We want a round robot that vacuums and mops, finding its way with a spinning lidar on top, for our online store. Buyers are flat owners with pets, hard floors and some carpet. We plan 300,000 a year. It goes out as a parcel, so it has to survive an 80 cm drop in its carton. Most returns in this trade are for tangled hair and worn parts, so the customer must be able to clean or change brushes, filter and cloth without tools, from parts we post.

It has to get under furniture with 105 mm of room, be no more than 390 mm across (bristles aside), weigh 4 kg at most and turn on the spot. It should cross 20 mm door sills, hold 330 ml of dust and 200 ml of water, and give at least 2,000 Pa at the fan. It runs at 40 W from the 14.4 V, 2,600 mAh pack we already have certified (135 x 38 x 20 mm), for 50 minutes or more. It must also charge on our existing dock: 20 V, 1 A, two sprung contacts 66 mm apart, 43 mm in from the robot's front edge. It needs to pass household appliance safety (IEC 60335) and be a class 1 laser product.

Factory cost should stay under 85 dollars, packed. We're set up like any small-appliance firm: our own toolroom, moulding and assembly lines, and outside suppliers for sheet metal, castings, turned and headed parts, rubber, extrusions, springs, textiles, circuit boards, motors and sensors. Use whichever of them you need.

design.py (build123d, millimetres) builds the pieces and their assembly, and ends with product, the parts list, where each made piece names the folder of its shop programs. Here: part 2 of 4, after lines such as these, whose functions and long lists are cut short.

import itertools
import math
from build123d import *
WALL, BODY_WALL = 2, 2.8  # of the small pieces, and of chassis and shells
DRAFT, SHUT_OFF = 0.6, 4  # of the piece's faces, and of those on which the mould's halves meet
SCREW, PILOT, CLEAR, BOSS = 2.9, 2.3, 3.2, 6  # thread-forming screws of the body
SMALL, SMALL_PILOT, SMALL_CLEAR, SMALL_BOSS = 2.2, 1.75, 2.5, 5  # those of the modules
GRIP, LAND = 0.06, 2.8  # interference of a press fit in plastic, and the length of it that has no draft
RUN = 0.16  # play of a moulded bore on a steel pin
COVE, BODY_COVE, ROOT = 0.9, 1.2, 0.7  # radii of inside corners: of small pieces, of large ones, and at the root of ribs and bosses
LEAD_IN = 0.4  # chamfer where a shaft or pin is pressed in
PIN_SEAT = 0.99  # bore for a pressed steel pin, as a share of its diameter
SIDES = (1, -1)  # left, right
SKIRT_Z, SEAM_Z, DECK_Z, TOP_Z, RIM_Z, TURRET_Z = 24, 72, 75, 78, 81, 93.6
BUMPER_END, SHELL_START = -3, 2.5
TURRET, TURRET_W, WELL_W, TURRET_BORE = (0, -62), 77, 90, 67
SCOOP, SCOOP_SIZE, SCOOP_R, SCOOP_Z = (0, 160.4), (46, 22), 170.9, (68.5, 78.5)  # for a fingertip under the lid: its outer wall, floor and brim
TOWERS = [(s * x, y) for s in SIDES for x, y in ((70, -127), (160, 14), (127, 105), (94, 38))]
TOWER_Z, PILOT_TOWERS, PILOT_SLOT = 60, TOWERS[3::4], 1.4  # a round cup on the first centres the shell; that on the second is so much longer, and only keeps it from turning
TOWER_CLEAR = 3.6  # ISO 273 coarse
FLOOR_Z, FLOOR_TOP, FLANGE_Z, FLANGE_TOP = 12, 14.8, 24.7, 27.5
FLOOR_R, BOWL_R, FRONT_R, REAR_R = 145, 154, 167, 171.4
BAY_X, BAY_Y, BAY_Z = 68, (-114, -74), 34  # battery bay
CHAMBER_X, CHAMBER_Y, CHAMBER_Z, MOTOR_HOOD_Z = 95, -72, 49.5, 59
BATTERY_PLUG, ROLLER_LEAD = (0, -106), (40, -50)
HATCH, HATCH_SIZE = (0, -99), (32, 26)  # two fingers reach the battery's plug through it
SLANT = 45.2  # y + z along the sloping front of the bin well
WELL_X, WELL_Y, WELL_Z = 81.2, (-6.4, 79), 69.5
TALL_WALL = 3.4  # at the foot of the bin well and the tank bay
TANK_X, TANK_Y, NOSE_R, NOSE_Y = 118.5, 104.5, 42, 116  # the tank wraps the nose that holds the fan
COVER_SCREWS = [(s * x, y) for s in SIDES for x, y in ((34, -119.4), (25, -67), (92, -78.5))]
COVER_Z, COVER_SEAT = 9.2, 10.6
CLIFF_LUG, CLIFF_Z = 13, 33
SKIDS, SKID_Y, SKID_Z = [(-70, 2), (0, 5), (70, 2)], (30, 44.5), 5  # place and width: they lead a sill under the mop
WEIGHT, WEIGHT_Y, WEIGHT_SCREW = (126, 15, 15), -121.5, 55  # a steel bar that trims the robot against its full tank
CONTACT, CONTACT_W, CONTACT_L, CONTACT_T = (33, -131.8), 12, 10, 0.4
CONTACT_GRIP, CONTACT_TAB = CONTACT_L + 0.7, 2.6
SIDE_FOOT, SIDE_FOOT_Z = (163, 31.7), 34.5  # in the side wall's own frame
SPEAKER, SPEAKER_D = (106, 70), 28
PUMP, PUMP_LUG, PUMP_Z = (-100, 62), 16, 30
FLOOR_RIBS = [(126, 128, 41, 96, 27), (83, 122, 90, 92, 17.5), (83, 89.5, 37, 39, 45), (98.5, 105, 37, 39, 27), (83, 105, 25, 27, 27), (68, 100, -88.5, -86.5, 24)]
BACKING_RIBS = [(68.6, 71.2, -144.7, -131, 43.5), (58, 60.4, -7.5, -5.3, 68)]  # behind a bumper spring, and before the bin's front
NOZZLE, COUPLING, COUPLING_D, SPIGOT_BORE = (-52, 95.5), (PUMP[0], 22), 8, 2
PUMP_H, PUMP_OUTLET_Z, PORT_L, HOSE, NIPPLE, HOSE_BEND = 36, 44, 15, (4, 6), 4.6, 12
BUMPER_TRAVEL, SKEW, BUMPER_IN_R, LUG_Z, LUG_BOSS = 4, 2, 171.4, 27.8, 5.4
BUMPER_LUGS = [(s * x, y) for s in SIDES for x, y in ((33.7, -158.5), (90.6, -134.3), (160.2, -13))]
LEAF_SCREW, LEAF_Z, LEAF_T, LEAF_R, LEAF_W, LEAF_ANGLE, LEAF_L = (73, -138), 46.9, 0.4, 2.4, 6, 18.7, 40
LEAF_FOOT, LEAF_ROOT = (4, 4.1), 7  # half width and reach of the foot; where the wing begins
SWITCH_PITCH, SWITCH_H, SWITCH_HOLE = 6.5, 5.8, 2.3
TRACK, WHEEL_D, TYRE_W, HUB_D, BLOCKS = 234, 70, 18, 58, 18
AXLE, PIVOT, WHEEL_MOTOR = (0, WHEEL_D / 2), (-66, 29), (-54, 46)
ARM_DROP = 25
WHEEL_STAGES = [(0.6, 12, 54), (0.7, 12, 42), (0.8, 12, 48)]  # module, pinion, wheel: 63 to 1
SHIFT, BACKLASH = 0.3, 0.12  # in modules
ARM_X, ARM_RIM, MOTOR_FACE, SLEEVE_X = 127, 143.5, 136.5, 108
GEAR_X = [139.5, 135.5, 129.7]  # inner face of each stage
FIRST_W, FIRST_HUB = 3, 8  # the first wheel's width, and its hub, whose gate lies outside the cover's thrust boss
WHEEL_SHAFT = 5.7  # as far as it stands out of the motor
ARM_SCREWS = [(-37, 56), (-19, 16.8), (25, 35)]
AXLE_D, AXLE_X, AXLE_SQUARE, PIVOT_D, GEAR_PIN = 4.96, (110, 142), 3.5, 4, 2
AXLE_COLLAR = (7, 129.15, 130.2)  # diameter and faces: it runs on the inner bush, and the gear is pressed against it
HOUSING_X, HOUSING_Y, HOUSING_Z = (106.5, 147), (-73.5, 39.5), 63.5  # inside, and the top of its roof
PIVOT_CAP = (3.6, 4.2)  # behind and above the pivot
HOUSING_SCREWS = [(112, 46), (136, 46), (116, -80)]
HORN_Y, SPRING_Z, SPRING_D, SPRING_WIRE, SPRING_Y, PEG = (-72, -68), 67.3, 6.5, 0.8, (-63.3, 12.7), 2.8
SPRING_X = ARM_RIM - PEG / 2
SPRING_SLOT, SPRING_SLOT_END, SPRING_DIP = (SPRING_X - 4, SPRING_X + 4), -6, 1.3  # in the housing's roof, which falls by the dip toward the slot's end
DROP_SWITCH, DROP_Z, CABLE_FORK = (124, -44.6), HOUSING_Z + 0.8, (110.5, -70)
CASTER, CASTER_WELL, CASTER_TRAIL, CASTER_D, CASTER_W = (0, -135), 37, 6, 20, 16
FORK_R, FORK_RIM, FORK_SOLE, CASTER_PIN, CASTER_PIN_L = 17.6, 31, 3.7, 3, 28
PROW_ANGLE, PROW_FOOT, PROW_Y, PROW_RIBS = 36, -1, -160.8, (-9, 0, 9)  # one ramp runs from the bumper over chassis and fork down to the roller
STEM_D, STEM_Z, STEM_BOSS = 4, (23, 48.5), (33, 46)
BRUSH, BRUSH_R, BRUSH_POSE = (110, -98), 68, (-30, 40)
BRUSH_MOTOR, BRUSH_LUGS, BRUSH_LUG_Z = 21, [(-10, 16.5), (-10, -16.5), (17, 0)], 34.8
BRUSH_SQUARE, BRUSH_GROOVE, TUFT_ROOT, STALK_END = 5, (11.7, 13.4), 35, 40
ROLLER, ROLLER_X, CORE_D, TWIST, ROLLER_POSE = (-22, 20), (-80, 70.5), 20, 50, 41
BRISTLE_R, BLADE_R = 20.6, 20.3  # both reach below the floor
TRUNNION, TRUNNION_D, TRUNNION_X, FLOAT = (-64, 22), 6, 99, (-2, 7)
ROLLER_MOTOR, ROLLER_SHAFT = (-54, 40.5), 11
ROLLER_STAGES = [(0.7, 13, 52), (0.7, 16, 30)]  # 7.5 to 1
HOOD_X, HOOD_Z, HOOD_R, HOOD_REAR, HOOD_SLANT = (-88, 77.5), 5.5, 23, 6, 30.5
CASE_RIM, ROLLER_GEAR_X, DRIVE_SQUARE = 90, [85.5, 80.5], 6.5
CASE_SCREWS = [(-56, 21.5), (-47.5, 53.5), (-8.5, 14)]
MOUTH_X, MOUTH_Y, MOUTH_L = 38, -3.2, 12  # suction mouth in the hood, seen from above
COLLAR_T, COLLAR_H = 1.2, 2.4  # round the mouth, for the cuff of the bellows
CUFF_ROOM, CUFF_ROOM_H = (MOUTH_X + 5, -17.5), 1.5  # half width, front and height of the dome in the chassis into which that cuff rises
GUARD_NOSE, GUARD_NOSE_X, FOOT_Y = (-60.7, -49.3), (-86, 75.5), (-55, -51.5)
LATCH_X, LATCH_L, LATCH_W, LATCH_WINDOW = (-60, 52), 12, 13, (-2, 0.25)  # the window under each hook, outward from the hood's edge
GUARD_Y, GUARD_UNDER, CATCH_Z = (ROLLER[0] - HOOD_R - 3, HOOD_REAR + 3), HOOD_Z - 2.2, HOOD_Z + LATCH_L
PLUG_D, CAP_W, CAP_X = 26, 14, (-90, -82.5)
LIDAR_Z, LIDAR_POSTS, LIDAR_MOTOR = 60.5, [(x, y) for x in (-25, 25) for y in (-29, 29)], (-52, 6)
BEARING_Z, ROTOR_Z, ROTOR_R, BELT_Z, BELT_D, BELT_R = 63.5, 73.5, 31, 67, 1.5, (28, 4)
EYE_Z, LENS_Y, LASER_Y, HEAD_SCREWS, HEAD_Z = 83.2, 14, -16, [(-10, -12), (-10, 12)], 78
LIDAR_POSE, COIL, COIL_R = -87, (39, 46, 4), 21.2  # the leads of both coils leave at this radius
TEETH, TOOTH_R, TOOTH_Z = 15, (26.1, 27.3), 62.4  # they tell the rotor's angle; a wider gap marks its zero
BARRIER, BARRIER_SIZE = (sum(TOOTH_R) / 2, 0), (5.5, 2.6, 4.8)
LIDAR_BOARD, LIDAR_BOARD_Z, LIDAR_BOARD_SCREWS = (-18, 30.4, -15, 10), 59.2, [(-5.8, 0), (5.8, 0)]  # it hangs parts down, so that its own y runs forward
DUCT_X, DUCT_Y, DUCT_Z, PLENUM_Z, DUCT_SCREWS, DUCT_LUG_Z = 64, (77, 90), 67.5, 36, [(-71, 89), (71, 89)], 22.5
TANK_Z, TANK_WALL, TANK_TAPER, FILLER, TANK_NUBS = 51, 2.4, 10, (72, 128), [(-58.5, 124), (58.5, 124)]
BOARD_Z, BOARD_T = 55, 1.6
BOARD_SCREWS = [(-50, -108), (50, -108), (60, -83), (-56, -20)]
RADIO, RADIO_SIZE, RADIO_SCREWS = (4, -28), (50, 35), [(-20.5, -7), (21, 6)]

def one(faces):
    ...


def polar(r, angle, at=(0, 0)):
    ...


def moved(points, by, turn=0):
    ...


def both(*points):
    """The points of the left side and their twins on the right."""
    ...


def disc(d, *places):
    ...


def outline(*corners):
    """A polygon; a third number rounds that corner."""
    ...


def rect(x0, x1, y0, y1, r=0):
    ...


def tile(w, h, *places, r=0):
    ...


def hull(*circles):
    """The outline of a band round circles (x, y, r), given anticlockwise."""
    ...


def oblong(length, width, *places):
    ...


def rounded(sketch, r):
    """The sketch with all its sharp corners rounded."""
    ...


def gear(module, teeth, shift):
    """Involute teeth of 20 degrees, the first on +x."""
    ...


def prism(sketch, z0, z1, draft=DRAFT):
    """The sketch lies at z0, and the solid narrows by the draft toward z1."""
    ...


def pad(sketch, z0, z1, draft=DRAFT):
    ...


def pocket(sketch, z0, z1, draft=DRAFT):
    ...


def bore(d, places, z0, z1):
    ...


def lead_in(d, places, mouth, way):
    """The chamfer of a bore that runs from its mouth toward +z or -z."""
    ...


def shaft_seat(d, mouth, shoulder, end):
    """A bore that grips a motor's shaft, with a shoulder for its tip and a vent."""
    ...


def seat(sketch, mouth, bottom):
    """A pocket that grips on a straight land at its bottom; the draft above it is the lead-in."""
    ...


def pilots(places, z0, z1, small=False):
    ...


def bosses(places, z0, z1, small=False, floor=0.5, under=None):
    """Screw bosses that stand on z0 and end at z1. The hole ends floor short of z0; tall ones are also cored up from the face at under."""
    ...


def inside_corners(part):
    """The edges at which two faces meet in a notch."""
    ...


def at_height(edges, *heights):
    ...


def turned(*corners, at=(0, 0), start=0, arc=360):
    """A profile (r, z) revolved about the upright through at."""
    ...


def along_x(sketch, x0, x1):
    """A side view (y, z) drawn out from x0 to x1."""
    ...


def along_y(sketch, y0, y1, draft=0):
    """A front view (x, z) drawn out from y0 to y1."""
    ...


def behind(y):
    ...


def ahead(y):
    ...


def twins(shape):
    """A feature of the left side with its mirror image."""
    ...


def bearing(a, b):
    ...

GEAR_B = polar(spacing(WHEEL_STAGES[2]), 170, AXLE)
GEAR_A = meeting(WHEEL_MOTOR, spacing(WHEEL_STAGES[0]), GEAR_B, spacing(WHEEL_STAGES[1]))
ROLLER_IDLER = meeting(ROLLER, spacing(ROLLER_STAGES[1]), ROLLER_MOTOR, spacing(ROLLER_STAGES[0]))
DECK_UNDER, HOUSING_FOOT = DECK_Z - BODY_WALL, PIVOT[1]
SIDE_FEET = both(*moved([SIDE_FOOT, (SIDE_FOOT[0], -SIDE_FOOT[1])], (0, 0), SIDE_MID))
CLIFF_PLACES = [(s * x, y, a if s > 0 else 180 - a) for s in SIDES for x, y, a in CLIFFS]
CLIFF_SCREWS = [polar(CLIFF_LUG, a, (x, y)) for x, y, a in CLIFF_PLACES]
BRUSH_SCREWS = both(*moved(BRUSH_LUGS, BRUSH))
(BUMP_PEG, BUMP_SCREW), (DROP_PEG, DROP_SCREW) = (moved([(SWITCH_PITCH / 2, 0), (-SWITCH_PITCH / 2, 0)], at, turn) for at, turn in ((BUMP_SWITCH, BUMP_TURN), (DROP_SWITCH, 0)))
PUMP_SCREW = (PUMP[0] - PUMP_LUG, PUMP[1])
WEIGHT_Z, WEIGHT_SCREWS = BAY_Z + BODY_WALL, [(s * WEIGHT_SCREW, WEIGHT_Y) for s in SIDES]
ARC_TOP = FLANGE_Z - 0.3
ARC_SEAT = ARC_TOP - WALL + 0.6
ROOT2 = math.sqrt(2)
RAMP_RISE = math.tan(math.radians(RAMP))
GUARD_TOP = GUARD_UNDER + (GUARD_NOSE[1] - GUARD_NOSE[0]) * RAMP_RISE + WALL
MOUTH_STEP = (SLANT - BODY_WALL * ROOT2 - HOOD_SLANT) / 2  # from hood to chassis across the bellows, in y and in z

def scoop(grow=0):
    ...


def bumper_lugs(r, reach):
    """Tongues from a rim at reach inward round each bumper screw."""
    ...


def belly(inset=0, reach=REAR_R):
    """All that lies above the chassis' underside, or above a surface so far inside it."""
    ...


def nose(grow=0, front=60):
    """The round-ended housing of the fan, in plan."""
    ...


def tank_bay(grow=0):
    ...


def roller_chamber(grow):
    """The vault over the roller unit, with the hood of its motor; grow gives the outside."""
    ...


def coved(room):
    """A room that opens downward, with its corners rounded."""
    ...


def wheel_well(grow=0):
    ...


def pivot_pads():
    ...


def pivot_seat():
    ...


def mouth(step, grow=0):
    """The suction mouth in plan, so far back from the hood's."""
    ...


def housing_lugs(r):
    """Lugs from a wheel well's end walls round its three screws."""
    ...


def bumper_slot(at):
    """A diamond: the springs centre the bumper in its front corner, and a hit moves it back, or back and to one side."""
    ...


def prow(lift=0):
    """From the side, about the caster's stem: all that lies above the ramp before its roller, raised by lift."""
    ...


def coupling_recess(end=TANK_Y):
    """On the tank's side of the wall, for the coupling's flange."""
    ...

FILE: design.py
def make_chassis():
    wall, roof = BODY_WALL, BAY_Z + BODY_WALL
    bay = lambda g: rect(-BAY_X - g, BAY_X + g, BAY_Y[0] - g, BAY_Y[1] + 3 * g, 1.5 + g)  # its back runs into the roller's chamber
    caster_well = lambda g: disc(CASTER_WELL + 2 * g, CASTER) + rect(-CASTER_WELL / 2 - g, CASTER_WELL / 2 + g, CASTER[1], CASTER[1] + CASTER_WELL / 2 + g / 2)
    trunnion = lambda g: rect(CHAMBER_X - 1, TRUNNION_X + 0.6 + g, TRUNNION[0] - 3.3 - g, TRUNNION[0] + 3.3 + g)
    cuff_room = lambda g: rect(-CUFF_ROOM[0] - g, CUFF_ROOM[0] + g, CUFF_ROOM[1] - g, SLANT - wall * ROOT2 - CHAMBER_Z + g)
    well = rect(-WELL_X - TALL_WALL, WELL_X + TALL_WALL, WELL_Y[0] - TALL_WALL, WELL_Y[1] + TALL_WALL) - rect(-WELL_X, WELL_X, *WELL_Y) - rect(-DUCT_X - 0.6, DUCT_X + 0.6, 0, 100)
    slope = along_x(outline((SLANT - 80, 80), (SLANT, 0), (100, 0), (100, 80)), -100, 100) + prism(behind(-20), CHAMBER_Z + 1, 80, 0)
    rib_pairs = lambda rows: [rib for *plan, z in rows for rib in twins(prism(rect(*plan), FLOOR_Z, z))]
    cups = lambda d: disc(d, PILOT_TOWERS[0]) + oblong(d + PILOT_SLOT, d, PILOT_TOWERS[1])
    front_screws, rear_screws = [p for p in COVER_SCREWS if p[1] < BAY_Y[1]], [p for p in COVER_SCREWS if p[1] > BAY_Y[1]]
    with BuildPart() as chassis:
        # hoods, wells, walls and ribs stand on a flat floor, and are rounded where they meet it and each other
        pad(disc(400), FLOOR_Z, FLOOR_TOP, 0)
        pad(bay(wall), FLOOR_Z, roof)
        add(roller_chamber(wall))
        pad(caster_well(wall), FLOOR_Z, roof)
        add(twins(prism(wheel_well(wall), FLOOR_Z, HOUSING_FOOT)))
        add(prism(well, FLOOR_Z, WELL_Z, 0.5) & slope)
        pad((tank_bay(TALL_WALL) - tank_bay()) & disc(380), FLOOR_Z, WELL_Z, 0.5)
        pad(disc(SPEAKER_D + 4, SPEAKER), FLOOR_TOP, FLOOR_TOP + 4)
        pad(disc(22.4, PUMP), FLOOR_TOP, FLOOR_TOP + 3.6)
        add(rib_pairs(FLOOR_RIBS))
        fillet(inside_corners(chassis.part), BODY_COVE)
        add(prism(disc(2 * REAR_R - 1), FLOOR_Z, TOP_Z, 0.5), mode=Mode.INTERSECT)
        pocket(disc(SPEAKER_D + 0.2, SPEAKER) + disc(18.4, PUMP), FLOOR_TOP, FLOOR_TOP + 4, -DRAFT)
        # the bowl with its flange, and what is added to the walls
        add(belly() - belly(wall, REAR_R + 5))
        pad(cuff_room(1), CHAMBER_Z + wall, CHAMBER_Z + wall + CUFF_ROOM_H, 45)
        add(twins(prism(pivot_pads() + housing_lugs(3.2), FLOOR_Z, HOUSING_FOOT)))
        add(twins(prism(trunnion(1.6) + rect(TRUNNION_X, HOUSING_X[0], PIVOT[0] - 4.5, TRUNNION[0] + 4.9), FLOOR_Z, TRUNNION[1] + 5)))
        add(rib_pairs(BACKING_RIBS))
        pad(disc(12, *TOWERS), FLOOR_Z, TOWER_Z)
        pad(disc(10.7, *PILOT_TOWERS) - cups(BOSS + 0.3), TOWER_Z, TOWER_Z + 2)
        pocket(cups(BOSS + 2.1), TOWER_Z + 2, TOWER_Z + 1, 45)
        pad(disc(9.4, CASTER), BAY_Z, STEM_BOSS[1])
        pad(disc(NIPPLE, NOZZLE), FLOOR_TOP, FLOOR_TOP + 7)
        # posts and bosses
        bosses(BRUSH_SCREWS, FLOOR_Z, BRUSH_LUG_Z, floor=14.4)
        bosses(CLIFF_SCREWS, FLOOR_Z, CLIFF_Z, True, 14.4)
        bosses(SIDE_FEET, FLANGE_TOP, SIDE_FOOT_Z, True, 0.1)
        bosses(both(LEAF_SCREW), FLANGE_TOP, LEAF_Z, True, under=FLANGE_Z)
        bosses(DUCT_SCREWS, FLOOR_TOP, DUCT_LUG_Z, floor=-1)
        bosses([PUMP_SCREW], FLOOR_TOP, PUMP_Z, under=FLOOR_Z)
        bosses(WEIGHT_SCREWS, FLANGE_TOP, WEIGHT_Z)
        for places, top, floor in ((BOARD_SCREWS + moved(RADIO_SCREWS, RADIO), BOARD_Z, -wall), (moved(LIDAR_POSTS, TURRET), LIDAR_Z, 1)):
            for place in places:
                if place[1] < CHAMBER_Y:
                    bosses([place], roof, top, True, under=BAY_Z)
                else:
                    bosses([place], CHAMBER_Z + wall, top, True, floor)
        webs = tile(BOSS, 4, *[(x, CHAMBER_Y - wall - 1) for x, y in front_screws if abs(x) > BAY_X])  # tie the outer two to the chamber
        pad(disc(BOSS + 1, *front_screws) + webs, FLOOR_Z, FLOOR_Z + 10)
        pad(disc(SWITCH_HOLE - 0.1, *both(BUMP_PEG)), FLANGE_TOP, FLANGE_TOP + 4)
        add(belly(), mode=Mode.INTERSECT)
        # ramps for door sills
        ribs = one(rect(x - 1, x + 1, PROW_Y, CASTER[1] - 12) for x in PROW_RIBS)
        add(prism(ribs, FLANGE_Z + 0.5, FLOOR_Z) & along_x(Pos(CASTER[1], 0) * prow(-0.3), -20, 20))
        skid = outline((SKID_Y[0], FLOOR_Z), (SKID_Y[0] + (FLOOR_Z - SKID_Z) / RAMP_RISE, SKID_Z, 3), (SKID_Y[1] + 1, SKID_Z), (SKID_Y[1] + 1, FLOOR_Z))
        add(prism(one(rect(x - w / 2, x + w / 2, *SKID_Y) for x, w in SKIDS), FLOOR_Z, SKID_Z - 1) & along_x(skid, -100, 100))
        # rooms that open downward
        add(coved(prism(bay(0) + caster_well(0), FLOOR_Z, BAY_Z)), mode=Mode.SUBTRACT)
        add(coved(roller_chamber(0) - prism(rect(-CHAMBER_X - 1, CHAMBER_X + 1, 14.5, 16.5), 30, FLOOR_Z)), mode=Mode.SUBTRACT)  # with a rib across its back
        pocket(cuff_room(0.5), CHAMBER_Z - 0.5, CHAMBER_Z + CUFF_ROOM_H, 45)
        add(twins(prism(trunnion(0), FLOOR_Z, TRUNNION[1], 0.5) + along_x(disc(6.4, TRUNNION), CHAMBER_X - 1, TRUNNION_X + 0.5)), mode=Mode.SUBTRACT)
        pocket(disc(7.6, *TOWERS), FLOOR_Z, TOWER_Z - WALL)
        pad(disc(BOSS + 0.4, *rear_screws) + tile(4, 4, *[(x, CHAMBER_Y + 1) for x, y in rear_screws]), BAY_Z, FLOOR_Z)
        add(twins(prism(rect(TRUNNION_X + 2.2, HOUSING_X[0] - 1.6, PIVOT[0] - 2.7, TRUNNION[0] + 3.1), FLOOR_Z, TRUNNION[1] + 3)), mode=Mode.SUBTRACT)
        pad(disc(9, CASTER), BAY_Z, STEM_BOSS[0])
        pad(disc(25, *both(BRUSH)) - disc(22, *both(BRUSH)), FLANGE_Z, FLANGE_Z - 3)  # dust ring round each brush hub
        pad(disc(SMALL_BOSS, *both(BUMP_SCREW)), FLANGE_Z, FLANGE_Z - 6.2)
        # openings
        pocket((disc(400) - disc(2 * FRONT_R)) & ahead(SHELL_START), FLOOR_Z, 40, 0)
        add(twins(prism(wheel_well(), HOUSING_FOOT, FLOOR_Z - 1) - prism(pivot_pads(), FLOOR_Z - 1, HOUSING_FOOT)), mode=Mode.SUBTRACT)
        add(twins(pivot_seat()), mode=Mode.SUBTRACT)
        add(twins(prism(rect(102, SLEEVE_X, -57, -38), HOUSING_FOOT, HOUSING_FOOT - 3, 10)), mode=Mode.SUBTRACT)  # the wheel motor dips here
        tongues = lambda g: one(rect(x - 3.5 - g, x + 3.5 + g, TANK_Y + 0.5, y + 3.5) for x, y in TANK_NUBS)  # spring under the tank's detents
        ledge = nose(8) + rect(-88, 88, 60, TANK_Y + 7) - tongues(1.6) + tongues(0)
        pocket(tank_bay() - ledge, FLOOR_Z, FLOOR_TOP + BODY_COVE, 0)
        add(prism(tank_bay() - disc(2 * FLOOR_R - 6) - nose(3), FLOOR_TOP, FLANGE_TOP, 0), mode=Mode.SUBTRACT)
        pocket(mouth(MOUTH_STEP), 60, 20, 0)
        pocket(tile(14, 4.4, *CLIFF_PLACES, r=1), FLANGE_TOP, FLANGE_Z, 0)
        pocket(one(bumper_slot(at) for at in BUMPER_LUGS), FLANGE_TOP, FLANGE_Z - 1, 0)
        pocket(tile(CONTACT_W + 0.6, 1.6, *both(*moved([(0, -CONTACT_L / 2 - 0.8), (0, CONTACT_L / 2 + 0.8)], CONTACT))), FLOOR_TOP + 6, FLOOR_Z, 0)
        pocket(tile(*HATCH_SIZE, HATCH, r=3), roof, BAY_Z, 0)
        pocket(tile(7, 7, ROLLER_LEAD, r=2), MOTOR_HOOD_Z + wall, MOTOR_HOOD_Z, 0)
        bore(12, both(BRUSH), FLANGE_TOP, FLANGE_Z)
        bore(STEM_D + RUN, [CASTER], *STEM_BOSS)
        bore(TOWER_CLEAR, TOWERS, TOWER_Z - WALL, TOWER_Z)
        pilots(both(*HOUSING_SCREWS), HOUSING_FOOT, HOUSING_FOOT - 13)
        pilots(both(BUMP_SCREW), FLANGE_TOP, FLANGE_TOP - 8, True)
        pilots(front_screws, FLOOR_Z, FLOOR_Z + 10)
        pilots(rear_screws, FLOOR_Z, FLOOR_Z + 16)
        bore(3, TANK_NUBS + [polar(r, a + 30 * (r > 6), SPEAKER) for r in (5, 9.5) for a in range(0, 360, 60)], FLOOR_Z, FLOOR_TOP)
        bore(1.8, [NOZZLE], FLOOR_Z, FLOOR_TOP + 7)
        add(along_y(disc(COUPLING_D, COUPLING), TANK_Y - 5, TANK_Y), mode=Mode.SUBTRACT)
        add(coupling_recess(), mode=Mode.SUBTRACT)
        pocket(scoop(1), WELL_Z + 1, SCOOP_Z[0] - 2.4)
        # the roots of bosses, towers and skids, and the corners on and under the flange; pegs and seats stay square
        corners = inside_corners(chassis.part).filter_by(lambda edge: not edge.is_closed or edge.length > math.pi * SMALL_BOSS)
        on_flange = at_height(corners, FLANGE_TOP).filter_by(lambda edge: edge.center().Y < TANK_Y - 2 * TALL_WALL)
        on_roof = at_height(corners, roof, CHAMBER_Z + wall).filter_by(GeomType.CIRCLE)
        fillet(on_flange + on_roof + at_height(corners, FLOOR_Z, FLANGE_Z, BAY_Z, CHAMBER_Z + wall + CUFF_ROOM_H), ROOT)
    return chassis.part


def make_bottom_cover():
    wing, rear = TRUNNION_X + 2.5, FOOT_Y[1] + 0.5
    steps = [(0, 42, -125), (42, BAY_X + 4, BAY_Y[0] - 3), (BAY_X + 4, wing, -83.5)]  # its front edges
    half = [corner for inner, outer, y in steps for corner in ((inner, y, 2), (outer, y, 3))][1:] + [(wing, rear, 1)]
    notch = rect(GUARD_NOSE_X[0] - 1, GUARD_NOSE_X[1] + 1, GUARD_NOSE[0] - 1.1, 0, 1)  # the nose of the roller's guard lies in it
    with BuildPart() as cover:
        pad(outline(*half, *[(-x, y, r) for x, y, r in half[::-1]]) - disc(CASTER_WELL + 1, CASTER) - notch, FLOOR_Z, COVER_Z, 10)
        for inner, outer, y in steps:  # chamfered for door sills
            add(twins(along_x(outline((y - 3, COVER_Z), (y + 3, COVER_Z), (y, COVER_Z + 3 * RAMP_RISE), (y - 3, COVER_Z + 3 * RAMP_RISE)), inner, outer)), mode=Mode.SUBTRACT)
        pad(tile(3.6, 5.6, *both((TRUNNION_X - 1.6, TRUNNION[0]))), FLOOR_Z, TRUNNION[1] - TRUNNION_D / 2 - 0.1)  # posts under the trunnions
        bore(CLEAR, COVER_SCREWS, COVER_Z, FLOOR_Z)
        pocket(disc(6.2, *COVER_SCREWS), COVER_Z, COVER_SEAT, 3)
    return cover.part


def make_counterweight():
    with BuildPart() as bar:
        pad(tile(*WEIGHT[:2]), 0, WEIGHT[2], 0)
        bore(CLEAR, both((WEIGHT_SCREW, 0)), 0, WEIGHT[2])
    return bar.part


def make_bumper_arc():
    top = ARC_TOP
    with BuildPart() as arc:
        pad(((disc(2 * 171.2) - disc(2 * 165.4)) & ahead(-7)) + bumper_lugs(3.5, 169), top, top - WALL, 5)
        pad(disc(LUG_BOSS, *BUMPER_LUGS), top, LUG_Z)
        bore(SMALL_CLEAR, BUMPER_LUGS, top - WALL, LUG_Z)
        bore(4.4, BUMPER_LUGS, top - WALL, ARC_SEAT)
    return arc.part


def make_left_bumper_spring():
    """A leaf that hangs from a screwed foot; its wing leans forward onto a boss of the bumper."""
    (half, reach), r, t = LEAF_FOOT, LEAF_R, LEAF_T
    face, top = -reach - r, -r - 1  # back of the leaf, and its upper edge
    knee = (-LEAF_ROOT, face - t - r)
    fan = lambda radius, n: [polar(radius, 90 + LEAF_ANGLE * k / 2, knee) for k in n]
    tip = lambda radius: polar(LEAF_L, 180 + LEAF_ANGLE, polar(radius, 90 + LEAF_ANGLE, knee))
    with BuildPart() as leaf:
        pad(rect(-half, half, -reach, 4) - disc(SMALL_CLEAR), 0, t, 0)
        add(along_x((disc(2 * (r + t), (-reach, -r)) - disc(2 * r, (-reach, -r))) & rect(face - 1, -reach, -r, 1), -half, half))
        pad(rect(-half, half, face - t, face), -r, top, 0)
        with BuildSketch(Plane.XY.offset(top)):
            with BuildLine():
                Polyline(fan(r, [0])[0], (half, face - t), (half, face), fan(r + t, [0])[0])
                ThreePointArc(*fan(r + t, range(3)))
                Polyline(fan(r + t, [2])[0], tip(r + t), tip(r), fan(r, [2])[0])
                ThreePointArc(*fan(r, range(3)))
            make_face()
        extrude(amount=LEAF_W, dir=(0, 0, -1))
    return leaf.part


def mirrored(piece, about=Plane.YZ):
    with BuildPart() as twin:
        mirror(piece, about)
    return twin.part


def make_right_bumper_spring():
    return mirrored(make_left_bumper_spring())


def make_charging_plate():
    """Its legs pass through two slots of the floor, and are folded over the bridge between them."""
    half, t = CONTACT_GRIP / 2, CONTACT_T
    gap = half - t - CONTACT_TAB
    with BuildPart() as plate:
        add(along_x(rect(-half - t, half + t, -t, BODY_WALL + t, 2 * t) - rect(-half, half, 0, BODY_WALL, t) - rect(-gap, gap, 1, 5), -CONTACT_W / 2, CONTACT_W / 2))
    return plate.part


def fork_bore(end=FORK_R):
    """For the axle, which stops at its blind end; a cone leads it in."""
    at, d = (CASTER_TRAIL, CASTER_D / 2), CASTER_PIN - GRIP
    return along_x(disc(d, at), -CASTER_PIN_L / 2, end) + Plane.YZ * (prism(disc(d, at), CASTER_PIN_L / 2, CASTER_PIN_L / 2 + LEAD_IN, -45) + prism(disc(d + 2 * LEAD_IN, at), CASTER_PIN_L / 2 + LEAD_IN, end, 0))


def make_caster_fork():
    top, roof, wall = STEM_BOSS[0], STEM_Z[0] + 1.2, 1.7
    arch = lambda g: rect(-CASTER_W / 2 - 0.6 - g, CASTER_W / 2 + 0.6 + g, CASTER_TRAIL - CASTER_D / 2 - 1 - g, 2 * FORK_R, 2 + g)
    chine = lambda g: [(0, FORK_SOLE + g), (11 - g / 3, FORK_SOLE + g)]
    ramp = lambda g: along_x(prow(g / math.cos(math.radians(PROW_ANGLE))), -FORK_R - 1, FORK_R + 1)
    with BuildPart() as fork:
        pad(disc(4 * FORK_R + 10), 0, FORK_RIM, 0)  # blank, trimmed to the cup once its inside is rounded
        add(prism(Rot(0, 0, 90) * disc(2 * (FORK_R - wall)), FORK_RIM, FORK_SOLE, 1) & ramp(wall), mode=Mode.SUBTRACT)
        pad(arch(wall), FORK_SOLE, roof + wall)
        pad(tile(3 * FORK_R, 5.6, (0, CASTER_TRAIL)), FORK_SOLE, 12.8)
        fillet(inside_corners(fork.part), ROOT)
        add(turned(*chine(wall), (FORK_R, 10.3), (FORK_R, 0), (0, 0), start=90))
        add(turned(*chine(0), (FORK_R - 0.4, 8, 2.5), (FORK_R, FORK_RIM), (0, FORK_RIM), start=90) & ramp(0), mode=Mode.INTERSECT)
        pad(disc(8.6), roof, top)
        pocket(arch(0), FORK_SOLE, roof)
        fillet(at_height(inside_corners(fork.part), roof, roof + wall), COVE)
        bore(STEM_D - GRIP, [(0, 0)], roof, top)
        lead_in(STEM_D - GRIP, [(0, 0)], roof, 1)
        add(fork_bore(), mode=Mode.SUBTRACT)
    return fork.part


CASTER_HUB = CASTER_W / 2 - 0.2  # the hub's ends lie 0.5 behind their thrust rings, which keep the gate's stub off the fork


def make_caster_roller():
    r, h = CASTER_D / 2, CASTER_W / 2
    half = [(r - 1.6, h), (r - 3, h), (r - 3.2, 1), (3.9, 1), (3.8, CASTER_HUB), (2.5, CASTER_HUB), (2.4, h + 0.3), (1.58, h + 0.3)]
    with BuildPart() as roller:
        with BuildSketch(Plane.XZ):
            with BuildLine():
                ThreePointArc((r - 1.6, -h), (r, 0), (r - 1.6, h))
                Polyline(*half, *[(x, -z) for x, z in half[::-1]])
            make_face()
        revolve(axis=Axis.Z)
    return roller.part


STEM_GROOVE_D, STEM_GROOVE = 3.2, (STEM_BOSS[1] + 0.1, STEM_BOSS[1] + 0.75)
STEM_PROFILE = [(0, STEM_Z[0]), (3.2, STEM_Z[0]), (3.5, STEM_Z[0] + 0.3), (3.5, STEM_Z[0] + 1.2), (STEM_D / 2, STEM_Z[0] + 1.2), (STEM_D / 2, STEM_Z[1] - 0.4), (STEM_D / 2 - 0.4, STEM_Z[1]), (0, STEM_Z[1])]


def make_caster_stem():
    with BuildPart() as stem:
        add(turned(*STEM_PROFILE))
        pocket(disc(6) - disc(STEM_GROOVE_D), *STEM_GROOVE, 0)  # groove for a DIN 6799 3.2 clip
    return stem.part


def make_bristle_tuft():
    """It fans out, and down to the floor."""
    free = STALK_END + 1
    with BuildPart() as tuft:
        pad(outline((TUFT_ROOT, -1.2), (free, -1.2), (BRUSH_R, -5.5), (BRUSH_R, 5.5), (free, 1.2), (TUFT_ROOT, 1.2)), 0, 2.8, 0)
        add(along_y(outline((0, 0), (BRUSH_R - 5, 0), (free, 1.2), (0, 1.2)), -6, 6), mode=Mode.SUBTRACT)
    return tuft.part


BRUSH_RIDGE = [(7.5, 7.6), (TUFT_ROOT - 3, 2), (STALK_END, 2)]  # middle line of a stalk


def make_side_brush():
    with BuildPart() as brush:
        add(turned((0, 6), (7, 6), (9, 7.6), (8.8, 9.4), (5.4, 11), (5.1, 20), (0, 20)))
        stalks = turned(*[(r, z - 1.7) for r, z in BRUSH_RIDGE], *[(r, z + 1.7) for r, z in BRUSH_RIDGE[::-1]], start=90)
        add(stalks & prism(tile(100, 4.6), 0, 10, 0))
        pocket(tile(BRUSH_SQUARE + 0.05, BRUSH_SQUARE + 0.05), 20, 9, 0)
        pocket(tile(BRUSH_SQUARE + 2 * LEAD_IN, BRUSH_SQUARE + 2 * LEAD_IN), 20, 20 - LEAD_IN, 45)
        (low, high), face = BRUSH_GROOVE, BRUSH_SQUARE / 2
        add(twins(along_y(outline((face + 0.1, low - 0.1), (face + 0.1, high), (face - 0.4, low + 0.7), (face - 0.4, low + 0.15)), -1.8, 1.8)))  # beads that snap into the shaft's groove
        add([Rot(0, 0, a) * make_bristle_tuft() for a in (0, 180)], mode=Mode.SUBTRACT)
    return brush.part


# Wheel modules. Pieces that lie across the robot are drawn with x, y, z for its y, z, x.


SLEEVE, PIVOT_BORE = (SLEEVE_X, ARM_RIM + WALL + 0.2), PIVOT_D + 0.1


def arm_outline(grow=0):
    return hull((*AXLE, 20.8 + grow), (*WHEEL_MOTOR, 12.8 + grow), (*PIVOT, 2.7 + grow), (*GEAR_A, 17.3 + grow))


def arm_plan():
    return rounded(arm_outline(1.8) + hull((20, AXLE[1], 4), (*ARM_SCREWS[2], 3)), COVE)


def make_left_wheel_arm():
    wall = ARM_X + WALL
    horn = rect(*HORN_Y, 40, SPRING_Z + 3.7, 1)
    with BuildPart() as arm:
        pad(arm_plan() + horn + rect(HORN_Y[0] + 1, -60, 41, 52), ARM_RIM, ARM_X)
        pocket(arm_outline(), ARM_RIM, wall)
        pad(disc(28.4, WHEEL_MOTOR), wall, MOTOR_FACE + WALL)
        for level in (wall, MOTOR_FACE + WALL):
            fillet(at_height(inside_corners(arm.part), level), COVE)
        webs = one(hull((x, y, SMALL_BOSS / 2), (x, y + math.copysign(3, y - AXLE[1]), 3.4)) for x, y in ARM_SCREWS[:2]) & arm_outline(1)
        pad(disc(8.4, PIVOT) + webs, wall, ARM_RIM)
        pad(disc(8.6, PIVOT), ARM_X, SLEEVE_X)
        pad(disc(7.6, PIVOT), ARM_RIM, SLEEVE[1])
        pad(disc(13, AXLE), ARM_X, ARM_X - 7)  # reaches into the hub as a dust trap
        pad(disc(5, GEAR_A, GEAR_B), ARM_X, ARM_X - 3.4)
        pad(disc(5, GEAR_A), wall, 131.8)
        pad(disc(5, GEAR_B), wall, GEAR_X[2] - 0.2)
        pocket(disc(25, WHEEL_MOTOR), ARM_X, MOTOR_FACE)
        fillet(at_height(inside_corners(arm.part), ARM_X, MOTOR_FACE), COVE)
        bore(6.5, [WHEEL_MOTOR], MOTOR_FACE, ARM_RIM)  # pilot of a size 370 motor
        bore(2.2, wheel_motor_screws(), MOTOR_FACE, ARM_RIM)
        seat(disc(9 - GRIP, AXLE), wall, wall - 8)  # for a 5 x 9 x 8 bush
        bore(6, [AXLE], wall, ARM_X - 7)
        bore(PIVOT_BORE, [PIVOT], *SLEEVE)
        seat(disc(GEAR_PIN * PIN_SEAT, GEAR_A, GEAR_B), GEAR_X[1], ARM_RIM - 18.8)
        pilots(ARM_SCREWS, ARM_RIM, wall + 2, True)
        pocket(rect(HORN_Y[0] + 2, -68, 43, 50), ARM_RIM, wall + 2)
        peg = [(-5.7, -7.3), (0, -3.8), (0, 3.3), (-PEG - 0.6, 3.3), (-PEG - 0.6, 1.3), (-PEG, 0.7), (-PEG, -0.7), (-5.7, -0.7)]
        pad(outline(*moved(peg, (SPRING_Y[0], SPRING_Z))), ARM_RIM, ARM_RIM - PEG)  # barbed peg for the spring's hook
    return arm.part


def wheel_motor_screws():
    return moved([(8.5, 0), (-8.5, 0)], WHEEL_MOTOR, bearing(WHEEL_MOTOR, GEAR_A) + 90)


def make_right_wheel_arm():
    return mirrored(make_left_wheel_arm(), Plane.XY)


def make_left_arm_cover():
    top = ARM_RIM + WALL
    with BuildPart() as cover:
        pad(arm_plan() - disc(8.3, PIVOT) - rect(-80, PIVOT[0] + 0.5, 0, PIVOT[1] + 2.5), ARM_RIM, top, 2)
        pad(disc(13, AXLE), ARM_RIM, 136.6)
        seat(disc(9 - GRIP, AXLE), 136.6, 141.6)  # for a 5 x 9 x 5 bush
        bore(6, [AXLE], 136.6, ARM_RIM)
        pad(disc(4.4, GEAR_A), ARM_RIM, GEAR_X[0] + FIRST_W + 0.2)  # thrust boss of the first gear
        bore(GEAR_PIN + 0.04, [GEAR_A, GEAR_B], GEAR_X[0] + FIRST_W, top - 0.7)
        bore(SMALL_CLEAR, ARM_SCREWS, ARM_RIM, top)
        pocket(disc(4.6, *ARM_SCREWS), top, top - 0.9, 3)
    return cover.part


def make_right_arm_cover():
    return mirrored(make_left_arm_cover(), Plane.XY)


def pinion(stage):
    return gear(stage[0], stage[1], SHIFT)


def wheel_of(stage):
    return gear(stage[0], stage[2], -SHIFT)


def dished(stage, hub, z0, z1, web=1.8):
    """Cores a gear wheel from the face at z1, between hub and rim."""
    pocket(disc(stage[0] * (stage[2] - 3.1) - 3.4) - disc(hub), z1, z0 + math.copysign(web, z1 - z0), 2)


def make_wheel_pinion():
    with BuildPart() as part:
        pad(pinion(WHEEL_STAGES[0]), -0.4, 3.4, 0)
        pad(disc(5), -0.4, -1)
        shaft_seat(2, -1, MOTOR_FACE + WHEEL_SHAFT - GEAR_X[0], 3.4)
    return part.part


def make_first_gear():
    """Its z = 0 is the inner face of its large wheel."""
    with BuildPart() as part:
        pad(wheel_of(WHEEL_STAGES[0]), 0, FIRST_W, 0)
        dished(WHEEL_STAGES[0], FIRST_HUB, 0, FIRST_W)
        pad(pinion(WHEEL_STAGES[1]), 0, -4.2, 0)
        pad(disc(5), -4.2, -7.5)
        bore(GEAR_PIN + RUN, [(0, 0)], -8, 4)
    return part.part


def make_second_gear():
    with BuildPart() as part:
        pad(wheel_of(WHEEL_STAGES[1]), 0, 3.5, 0)
        dished(WHEEL_STAGES[1], 6, 0, 3.5)
        pad(pinion(WHEEL_STAGES[2]), 0, -5.8, 0)
        pad(disc(3.9), 3.5, 7.8)
        bore(GEAR_PIN + RUN, [(0, 0)], -6, 8)
    return part.part


def make_axle_gear():
    with BuildPart() as part:
        pad(wheel_of(WHEEL_STAGES[2]), 0, 5.3, 0)
        dished(WHEEL_STAGES[2], 10, 0, 5.3, 2.2)
        pad(disc(9), 5.3, 6.7)
        bore(AXLE_D - GRIP, [(0, 0)], 0, 7)
        bore(AXLE_COLLAR[0] + 0.2, [(0, 0)], 0, AXLE_COLLAR[2] - GEAR_X[2])
        lead_in(AXLE_D - GRIP, [(0, 0)], AXLE_COLLAR[2] - GEAR_X[2], 1)
    return part.part


AXLE_L, AXLE_FLATS = AXLE_X[1] - AXLE_X[0], 8.5
AXLE_PROFILE = [(0, 0), (AXLE_D / 2, 0), *[(d / 2, x - AXLE_X[0]) for d, x in ((AXLE_D, AXLE_COLLAR[1]), AXLE_COLLAR[:2], AXLE_COLLAR[::2], (AXLE_D, AXLE_COLLAR[2]))],
                (AXLE_D / 2, AXLE_L - LEAD_IN), (AXLE_D / 2 - LEAD_IN, AXLE_L), (0, AXLE_L)]


def make_wheel_axle():
    """Square for the hub, knurled for the gear."""
    with BuildPart() as axle:
        add(turned(*AXLE_PROFILE))
        pocket(disc(8) - tile(AXLE_SQUARE, AXLE_SQUARE), 0, AXLE_FLATS, 0)
    return axle.part


def make_wheel_hub():
    """z = 0 is the closed inner face."""
    reach = AXLE_X[0] + AXLE_FLATS - (TRACK - TYRE_W) / 2
    with BuildPart() as hub:
        pad(disc(HUB_D), TYRE_W, 0)
        pocket(disc(HUB_D - 2 * WALL - 0.4), TYRE_W, WALL)
        pad(disc(9), WALL, reach)
        pad(one(tile(HUB_D - 3, 1.4, (0, 0, a)) for a in (0, 60, 120)), WALL, 8)
        fillet(inside_corners(hub.part), ROOT)
        seat(tile(AXLE_SQUARE - GRIP, AXLE_SQUARE - GRIP), reach, WALL)
    return hub.part


def make_tyre():
    """Its blocks run straight across, so that a sill's edge enters the gaps between them."""
    mid, base, pitch = TYRE_W / 2, WHEEL_D - 4.4, 360 / BLOCKS
    with BuildPart() as tyre:
        blocks = tile(8, 7, *[(*polar(WHEEL_D / 2 - 1, a), a) for a in (pitch * (k + 0.5) for k in range(BLOCKS))])  # one stands on the floor
        for way in SIDES:
            pad(disc(base) + (blocks & disc(WHEEL_D)), mid, mid + way * (mid - 0.6), 2)
        pocket(disc(HUB_D), TYRE_W, 0)
    return tyre.part


def motor_notch(reach=96):
    """The arch in a wheel housing through which the motor's tail swings; it leaves the cap over the pivot pin."""
    rear, top = PIVOT[0] + PIVOT_CAP[0], HOUSING_FOOT + PIVOT_CAP[1]
    return along_x(outline((rear, HOUSING_FOOT), (-29.5, HOUSING_FOOT), (-30.5, 47), (-43, 59.5), (-66.6, 59.5), (-67, top), (rear - 0.1, top, 1.5)), reach, SLEEVE_X)

def make_left_wheel_housing():
    roof = HOUSING_Z - 2.4
    turn = math.radians(ARM_DROP)
    stop = PIVOT[0] + (HORN_Y[1] - PIVOT[0]) / math.cos(turn) + (HOUSING_Z - PIVOT[1]) * math.tan(turn)
    dip = lambda z: outline((SPRING_SLOT_END, z - SPRING_DIP), (SPRING_Y[1] - 1, z), (SPRING_SLOT_END, z))
    with BuildPart() as housing:
        pad(wheel_well(BODY_WALL), HOUSING_FOOT, HOUSING_Z)
        pad(housing_lugs(3.6), HOUSING_FOOT, HOUSING_FOOT + WALL)
        pad(pivot_pads(), HOUSING_FOOT, HOUSING_FOOT + PIVOT_CAP[1])
        pocket(wheel_well() - pivot_pads(), HOUSING_FOOT, roof, 0.5)
        fillet(at_height(inside_corners(housing.part), roof), ROOT)
        add(motor_notch(), mode=Mode.SUBTRACT)
        add(pivot_seat(), mode=Mode.SUBTRACT)
        pad(rect(ARM_RIM - 1.6, ARM_RIM, 0.5, 10), roof, AXLE[1] + 22.6)  # the arm's upper stop
        pad(tile(PEG, 7, (SPRING_X, SPRING_Y[1] + 3.5)), HOUSING_Z, SPRING_Z - 0.7)
        pad(tile(PEG, PEG, (SPRING_X, SPRING_Y[1] + PEG / 2)), HOUSING_Z, DECK_UNDER - 0.5)  # peg for the other hook; the deck closes it
        pad(Pos(*DROP_SWITCH) * rect(-6.4, 6.4, -4.6, 2.6), HOUSING_Z, DROP_Z)
        pad(disc(SWITCH_HOLE - 0.1, DROP_PEG), DROP_Z, DROP_Z + 4)
        pad(disc(SMALL_BOSS, DROP_SCREW), roof, DROP_Z - 7.4)
        bore(SMALL_PILOT, [DROP_SCREW], DROP_Z, DROP_Z - 7.4)
        pad(tile(1.4, 4, *moved([(-3, 0), (3, 0)], CABLE_FORK)), HOUSING_Z, HOUSING_Z + 5)  # grips the leads of motor and switch
        pocket(rect(ARM_X - 0.6, ARM_RIM + 2.4, HORN_Y[0] - 0.7, stop) + rect(*SPRING_SLOT, stop, SPRING_SLOT_END), HOUSING_Z, roof, 0)
        add(along_x(dip(roof), SPRING_SLOT[0] - WALL, HOUSING_X[1] + 1))
        add(along_x(dip(HOUSING_Z), *SPRING_SLOT), mode=Mode.SUBTRACT)  # the spring sinks with the horn as the wheel drops
        pocket(rect(TRACK / 2 - 9.6, TRACK / 2 + 9.6, -25, 25, 1), HOUSING_Z, roof, 0)  # window over the tyre
        bore(CLEAR, HOUSING_SCREWS, HOUSING_FOOT, HOUSING_FOOT + WALL)
    return housing.part


def make_right_wheel_housing():
    return mirrored(make_left_wheel_housing())


SPRING_L = SPRING_Y[1] - SPRING_Y[0]


def make_wheel_spring():
    with BuildPart() as spring:
        pad(disc(SPRING_D) - disc(SPRING_D - 2 * SPRING_WIRE), 0, SPRING_L, 0)
    return spring.part


# The floating roller unit


def hood_view(inset=0, foot=HOOD_Z):
    """The roller hood from the side."""
    r, slant, rear = HOOD_R - inset, HOOD_SLANT - inset * ROOT2, HOOD_REAR - inset
    front, top = ROLLER[0] - r, ROLLER[1] + r
    return outline((front - 0.3, foot), (rear + 0.3, foot), (rear, slant - rear, 3), (slant - top, top, 3), (front + 0.2, top, r - 1))


def slope_ring(grow):
    """The suction mouth as it lies on the slope, wider by grow as seen from above."""
    return tile(2 * (MOUTH_X + grow), (MOUTH_L + 2 * grow) * ROOT2, r=5 + grow)


def make_roller_hood():
    with BuildPart() as hood:
        add(along_x(hood_view() + rect(*GUARD_Y, HOOD_Z, HOOD_Z + WALL) - hood_view(WALL, 0), *HOOD_X))
        pad(tile(1.8, 4, *[(x + dx, edge - way * 2) for x in LATCH_X for dx in (-3.5, 3.5) for edge, way in zip(GUARD_Y, (-1, 1))]), HOOD_Z, CATCH_Z)  # the guard's latches catch on these ribs
        on_slope = Pos(0, MOUTH_Y, HOOD_SLANT - MOUTH_Y - 0.5) * Rot(-45, 0, 0) * slope_ring(COLLAR_T).face()
        add(Solid.extrude(on_slope, (0, 0, COLLAR_H + 0.5)) & prism(disc(200), 0, ROLLER[1] + HOOD_R - 0.2, 0))  # collar for the bellows
        pocket(mouth(0), 60, 15, 0)
    return hood.part


def hood_lip():
    """The rib of an end plate that locates it inside the hood."""
    return (hood_view(WALL + 0.15) - hood_view(WALL + 1.3, 0)) & rect(-12, 20, 9, 50)


def float_foot():
    """It rests on the bottom cover when the robot is lifted, and the unit hangs down."""
    drop = math.radians(-FLOAT[0])
    return rect(*FOOT_Y, TRUNNION[1] - (TRUNNION[1] - FLOOR_Z - (FOOT_Y[1] - TRUNNION[0]) * math.sin(drop)) / math.cos(drop), 20)


def make_roller_end():
    inner = HOOD_X[0]
    slot = rect(ROLLER[0] - CAP_W / 2 - 0.05, ROLLER[0] + CAP_W / 2 + 0.05, 0, ROLLER[1] + CAP_W / 2 + 0.05)
    lift = math.radians(FLOAT[1])
    pad_y = ROLLER[0] + 4
    pad_z = TRUNNION[1] + (CHAMBER_Z - TRUNNION[1] - (pad_y - TRUNNION[0]) * math.sin(lift)) / math.cos(lift)
    with BuildPart() as end:
        plate = hood_view() + hull((*TRUNNION, 5), (-40, 21, 8)) + float_foot() + rect(pad_y - 3, pad_y, 40, pad_z)
        pad(plate - slot, inner, inner - WALL)
        pad(hood_lip(), inner, inner + 2)
        pad(disc(9, TRUNNION), inner - WALL, -CHAMBER_X + 0.5)
        pad(disc(TRUNNION_D, TRUNNION), -CHAMBER_X + 0.5, -TRUNNION_X, 0)
        pocket(disc(3, TRUNNION), inner, -TRUNNION_X + 1.5)
    return end.part


def case_outline(grow=0):
    return hull((*ROLLER, 12.6 + grow), (*ROLLER_IDLER, 19.4 + grow), (*ROLLER_MOTOR, 13 + grow), (*TRUNNION, 3.2 + grow))


def case_plan():
    return case_outline(1.8) + hull((*ROLLER, 8), (*CASE_SCREWS[2], 3)) + disc(5.8, *CASE_SCREWS[:2])


def roller_motor_screws():
    return moved([(8, 0), (-8, 0)], ROLLER_MOTOR, bearing(ROLLER_MOTOR, ROLLER_IDLER) + 90)


def make_roller_gearcase():
    face, wall = HOOD_X[1], HOOD_X[1] + WALL
    with BuildPart() as case:
        pad(case_plan(), wall, face)
        pad(case_plan(), wall, CASE_RIM)
        pocket(case_outline(), CASE_RIM, wall)
        pad(disc(25, ROLLER), face, face - 4)
        fillet(at_height(inside_corners(case.part), wall, face), COVE)
        pad(case_plan() + hood_view() + float_foot(), wall, face)
        pad(disc(SMALL_BOSS, *CASE_SCREWS), wall, CASE_RIM)
        fillet(at_height(inside_corners(case.part), wall).filter_by(lambda edge: edge.is_closed), ROOT)
        pad(hood_lip(), face, face - 2)
        pad(disc(6, ROLLER_IDLER), face, face - 4.6)
        pad(disc(6, ROLLER_IDLER), wall, wall + 0.7)
        pocket(disc(21.16, ROLLER), wall, wall - 5)  # a 6801 bearing is bonded in here
        bore(19, [ROLLER], wall, face - 4)
        bore(10.1, [ROLLER_MOTOR], face, wall)  # pilot of a size 385 motor
        bore(2.8, roller_motor_screws(), face, wall)
        seat(disc(3 * PIN_SEAT, ROLLER_IDLER), wall + 0.7, CASE_RIM - 16.2)
        pilots(CASE_SCREWS, CASE_RIM, wall, True)
    return case.part


def make_gearcase_cover():
    top = CASE_RIM + 1.8
    with BuildPart() as cover:
        pad(case_plan(), CASE_RIM, top, 2)
        pad(disc(9, TRUNNION), top, CHAMBER_X - 0.5)
        pad(disc(TRUNNION_D, TRUNNION), CHAMBER_X - 0.5, TRUNNION_X, 0)
        pocket(disc(3, TRUNNION), CASE_RIM, TRUNNION_X - 1.5)
        pad(disc(6.4, ROLLER_IDLER), top, top + 1.4, 10)
        bore(3.04, [ROLLER_IDLER], CASE_RIM, top + 0.1)
        bore(SMALL_CLEAR, CASE_SCREWS, CASE_RIM, top)
    return cover.part


def make_roller_pinion():
    with BuildPart() as part:
        pad(pinion(ROLLER_STAGES[0]), -0.4, 3.9, 0)
        pad(disc(6), -0.4, -3)
        shaft_seat(2.3, -3, HOOD_X[1] + ROLLER_SHAFT - ROLLER_GEAR_X[0], 3.9)
    return part.part


def make_roller_idler():
    with BuildPart() as part:
        pad(wheel_of(ROLLER_STAGES[0]), 0, 3.5, 0)
        dished(ROLLER_STAGES[0], 8, 0, 3.5)
        pad(pinion(ROLLER_STAGES[1]), 0, -5.1, 0)
        pad(disc(5.6), 3.5, 4.3)
        bore(3 + RUN, [(0, 0)], -6, 5)
    return part.part


def make_socket_gear():
    with BuildPart() as part:
        pad(wheel_of(ROLLER_STAGES[1]), 0, 4.4, 0)
        pad(disc(14.4), 0, -1)
        pad(disc(12 + GRIP), -1, LEAD_IN - 6, 0)  # journal for a 6801 bearing
        pad(disc(12 + GRIP), LEAD_IN - 6, -6, 45)
        pocket(disc(12), 4.4, 1.8, 3)
        pocket(tile(DRIVE_SQUARE + 0.3, DRIVE_SQUARE + 0.3), -6, -0.2, 0)
    return part.part


ROLLER_L, CORE_BORE, SLEEVE_D, BARE = ROLLER_X[1] - ROLLER_X[0], CORE_D - 6, CORE_D + 6.4, 3


def core_bore(play=0):
    """Its two flats carry the torque."""
    return disc(CORE_BORE - play) & tile(CORE_BORE - 1.6 - play, CORE_D)


def make_roller_core():
    with BuildPart() as core:
        pad(disc(CORE_D) - core_bore(), -ROLLER_L / 2, ROLLER_L / 2, 0)
    return core.part


def chevron(*half_section):
    """A section, given above its middle line, wound back from the roller's middle toward both ends."""
    section = Rot(0, 0, -TWIST / 2) * outline(*half_section, *[(r, -w) for r, w in half_section[::-1]])
    arm = Solid.extrude_linear_with_rotation(section.face(), (0, 0, 0), (0, 0, ROLLER_L / 2 - BARE - WALL), TWIST)
    return arm + arm.mirror(Plane.XY)


def make_bristle_row():
    foot = CORE_D / 2 + 1
    with BuildPart() as row:
        add(chevron((foot, 2.4), (foot + 1, 2.4), (foot + 1, 1.1), (BRISTLE_R - 0.1, 2)))
    return row.part


def bristle_rows():
    return [Rot(0, 0, a) * make_bristle_row() for a in (90, 270)]


def make_roller_blades():
    """A sleeve that is moulded round the core and over the feet of the bristle rows."""
    half = ROLLER_L / 2 - BARE
    with BuildPart() as blades:
        pad(Rot(0, 0, 45) * (disc(SLEEVE_D) - disc(CORE_D)), -half, half, 0)
        fin = chevron((SLEEVE_D / 2 - 1, 1.1), (BLADE_R, 0.6))
        add([fin, Rot(0, 0, 180) * fin])
        add(bristle_rows(), mode=Mode.SUBTRACT)
    return blades.part


def end_plug():
    """The flange and spigot that close the roller's core; z = 0 is the end of the core."""
    pad(disc(PLUG_D), 0, WALL, 3)
    pad(core_bore(0.1), 0, -8)
    pocket(disc(CORE_BORE - 4.4), -8, 0, 1)


def make_drive_plug():
    with BuildPart() as plug:
        end_plug()
        pad(tile(DRIVE_SQUARE, DRIVE_SQUARE, r=0.5), WALL, 6.8)
        pad(tile(DRIVE_SQUARE - 0.1, DRIVE_SQUARE - 0.1, r=0.5), 6.8, 7.5, 25)
        pocket(disc(3.2), 0, 6)
    return plug.part


def make_idle_plug():
    with BuildPart() as plug:
        end_plug()
        pad(disc(6.4), 0, -8)
        seat(disc(3 * PIN_SEAT), WALL, -7.5)
    return plug.part


def make_roller_cap():
    length = CAP_X[1] - CAP_X[0]
    with BuildPart() as cap:
        pad(tile(CAP_W, CAP_W, r=1), length, 0)
        pocket(tile(CAP_W - 3, CAP_W - 3) - disc(9), 0, length - 1.5, 2)
        bore(6 - GRIP, [(0, 0)], 0, 4)  # seat of a 3 x 6 x 4 bush
        bore(4, [(0, 0)], 0, length - 1.2)
    return cap.part


def at_latches(*corners):
    """A section (outward from the hood's edge, z) at each of the four latches, as wide as their tapered arms."""
    return [along_x(outline(*[(edge + way * y, z) for y, z in corners]), x - LATCH_W, x + LATCH_W) & prism(tile(LATCH_W, 9, (x, edge)), HOOD_Z, CATCH_Z + 4, SHUT_OFF)
            for x in LATCH_X for edge, way in zip(GUARD_Y, (-1, 1))]


def make_roller_guard():
    (tip, heel), window, rear = GUARD_NOSE, (ROLLER_X[0] - 2.3, ROLLER_X[1] + 2), ROLLER[0] + 16
    with BuildPart() as guard:
        pad(rect(CAP_X[0] - 2.6, HOOD_X[1], GUARD_Y[0] - 2.4, GUARD_Y[1] + 2.4, 3), HOOD_Z, GUARD_UNDER, 8)
        pocket(rect(*window, ROLLER[0] - 16, rear, 2), HOOD_Z, GUARD_UNDER, -8)
        # the nose lifts the unit and the robot over a sill, and the rear bar is bevelled for it
        nose = outline((heel, GUARD_UNDER), (heel + 1, GUARD_UNDER), (heel + 1, HOOD_Z), (heel - 0.7, HOOD_Z), (tip, GUARD_TOP), (tip, GUARD_TOP - WALL))
        add(along_x(nose, *GUARD_NOSE_X) & prism(rect(*GUARD_NOSE_X, tip, 0), GUARD_TOP, GUARD_UNDER))
        add(along_x(outline((rear - 1, GUARD_UNDER), (rear + 2.4, GUARD_UNDER), (rear - 1, GUARD_UNDER + 3.4 * RAMP_RISE)), window[0] + 2, window[1] - 2), mode=Mode.SUBTRACT)
        pad(rect(HOOD_X[0] + 0.5, CAP_X[1] - 0.5, ROLLER[0] - 1.2, ROLLER[0] + 1.2), HOOD_Z, ROLLER[1] - CAP_W / 2 - 0.05)  # saddle under the cap
        pad(rect(CAP_X[0] - 2.3, CAP_X[0] - 0.6, ROLLER[0] - 4, ROLLER[0] + 4), HOOD_Z, ROLLER[1] - 2)  # finger behind it
        pad(tile(2, 3, (HOOD_X[0] + 1.2, ROLLER[0] - 19), (HOOD_X[1] - 1.2, ROLLER[0] - 19)), HOOD_Z, HOOD_Z + 3)  # pegs that locate it between the end plates
        inner, root = LATCH_WINDOW
        pocket(tile(LATCH_W, root - inner, *[(x, edge + way * (inner + root) / 2) for x in LATCH_X for edge, way in zip(GUARD_Y, (-1, 1))]), HOOD_Z, GUARD_UNDER, -SHUT_OFF)
        add(at_latches((root, HOOD_Z), (1.65, HOOD_Z), (1.35, CATCH_Z + 3.6), (0.5, CATCH_Z + 3.6), (-0.85, CATCH_Z + 0.9), (-0.85, CATCH_Z + 0.6), (0.12, CATCH_Z - 0.18)))  # hooks, ramped both ways
    return guard.part


LIP_SECTION = [(ROLLER[0] + 18.5, 0), (ROLLER[0] + 18.5, -0.3), (ROLLER[0] + 22, -2), (ROLLER[0] + 24.5, -2), (ROLLER[0] + 24.5, 0)]


def make_guard_lip():
    with BuildPart() as lip:
        add(along_x(outline(*LIP_SECTION), *ROLLER_X))
    return lip.part


BELLOWS_H, BELLOWS_FOLD = MOUTH_STEP * ROOT2, 3.6
BELLOWS_T, FOLD_T = 0.8, 0.65  # its wall, across the axis and along it
FOLD_R, FOLD_CORNERS = 10, [(46, 4.5), (-46, 4.5), (-33, -8), (33, -8)]  # deep at the ends, which the float shears, and clear of the guard's latches


def make_bellows():
    """z = 0 is its flange, which is bonded to the chassis. The cuff is stretched over the hood's collar and goes with it; the fold takes the whole float.
    It is of 30 Shore A, so that the unit's weight moves it."""
    ring = lambda grow, up, z: Pos(0, up, z) * slope_ring(grow).face()
    fold = lambda grow, z: Pos(0, 0, z) * hull(*[(x, y, FOLD_R + grow) for x, y in FOLD_CORNERS]).face()
    root, cuff, rise, t = 0.2, COLLAR_T - 0.2, COLLAR_H / ROOT2, BELLOWS_T
    inside = [ring(root, 0, 0), ring(root, 0, 1), fold(0, BELLOWS_FOLD), ring(cuff, rise, BELLOWS_H - rise), ring(cuff, 0, BELLOWS_H)]
    outside = [ring(root + t, 0, 0), ring(root + t, 0, 1 - FOLD_T), fold(t, BELLOWS_FOLD - FOLD_T), fold(t, BELLOWS_FOLD + FOLD_T),
               ring(cuff + t, rise - FOLD_T, BELLOWS_H - rise + FOLD_T), ring(cuff + t, 0, BELLOWS_H)]
    with BuildPart() as bellows:
        loft(outside, ruled=True)
        pad(ring(2.4, 0, 0), 0, 1, 0)
        loft(inside, ruled=True, mode=Mode.SUBTRACT)
    return bellows.part




def make_lidar_base():
    top = LIDAR_Z + WALL
    arms = one(hull((x / 2, y / 2, 9), (x, y, 3.8)) for x, y in LIDAR_POSTS)
    with BuildPart() as base:
        pad(disc(60) + arms + hull((0, 0, 22), (*LIDAR_MOTOR, 13)), LIDAR_Z, top, 2)
        pad(disc(23.4), top, BEARING_Z)
        pad(disc(19.94), BEARING_Z, BEARING_Z + 7)  # a 6804 bearing is bonded on here
        pocket(disc(16), LIDAR_Z, BEARING_Z + 5.2)
        bosses(LIDAR_BOARD_SCREWS, BEARING_Z + 5.2, LIDAR_BOARD_Z, True, 2)
        bore(6, [(0, 0)], LIDAR_Z, BEARING_Z + 7)  # the head's light falls through here on the data receiver
        pocket(disc(2 * TOOTH_R[1] + 1.4) - disc(2 * TOOTH_R[0] - 1.4), top, TOOTH_Z - 0.5, 5)
        pocket(tile(BARRIER_SIZE[0] + 4.4, BARRIER_SIZE[1] + 0.4, (BARRIER[0] + 2, 0)), LIDAR_Z, top, 0)
        bore(6.1, [LIDAR_MOTOR], LIDAR_Z, top)  # pilot of a size 300 motor
        bore(2.2, moved([(0, 8.5), (0, -8.5)], LIDAR_MOTOR), LIDAR_Z, top)
        bore(SMALL_CLEAR, LIDAR_POSTS, LIDAR_Z, top)
        bore(3, [(-COIL_R, 0)], LIDAR_Z, top)  # for the leads of the fixed coil
    return base.part


def belt_groove(r, at):
    """A vee in which the cord's middle lies at radius r."""
    depth = BELT_D / 2 / math.sin(math.radians(35))
    return [(r + 0.7, at - 1.4), (r - depth + 0.35, at - 0.25), (r - depth + 0.35, at + 0.25), (r + 0.7, at + 1.4)]


def make_lidar_rotor():
    floor, r = ROTOR_Z - WALL, BELT_R[0]
    section = [(5, floor), (14.4, floor), (14.5, BEARING_Z + 7), (16.03, BEARING_Z + 7), (16.12, BEARING_Z), (18, BEARING_Z), (18.2, floor, COVE),
               (r - 2.4, floor, COVE), (r - 2.2, BELT_Z - 2.4), (r + 0.7, BELT_Z - 2.4), *belt_groove(r, BELT_Z), (r + 0.7, floor, COVE), (ROTOR_R, floor), (ROTOR_R - 0.1, ROTOR_Z),
               (ROTOR_R - 1.6, ROTOR_Z), (ROTOR_R - 1.6, ROTOR_Z + 2.5), (ROTOR_R - 3, ROTOR_Z + 2.5), (ROTOR_R - 3.1, ROTOR_Z, ROOT), (5, ROTOR_Z)]
    with BuildPart() as rotor:
        add(turned(*section))
        gaps = tile(4, 5.4, *[(*polar(BARRIER[0], 360 * k / TEETH), 360 * k / TEETH) for k in range(1, TEETH)]) + tile(4, 8, BARRIER)
        pad(disc(2 * TOOTH_R[1]) - disc(2 * TOOTH_R[0]) - gaps, BELT_Z - 2.4, TOOTH_Z)
        bosses(HEAD_SCREWS, ROTOR_Z, HEAD_Z, True, -1)
        fillet(at_height(inside_corners(rotor.part), ROTOR_Z).filter_by(lambda edge: edge.radius < SMALL_BOSS), ROOT)
        bore(3, [(-COIL_R, 0)], floor, ROTOR_Z)  # for the leads of the turning coil
    return rotor.part


def lidar_eyes():
    return disc(9.6, (LENS_Y, EYE_Z)) + disc(6.6, (LASER_Y, EYE_Z))
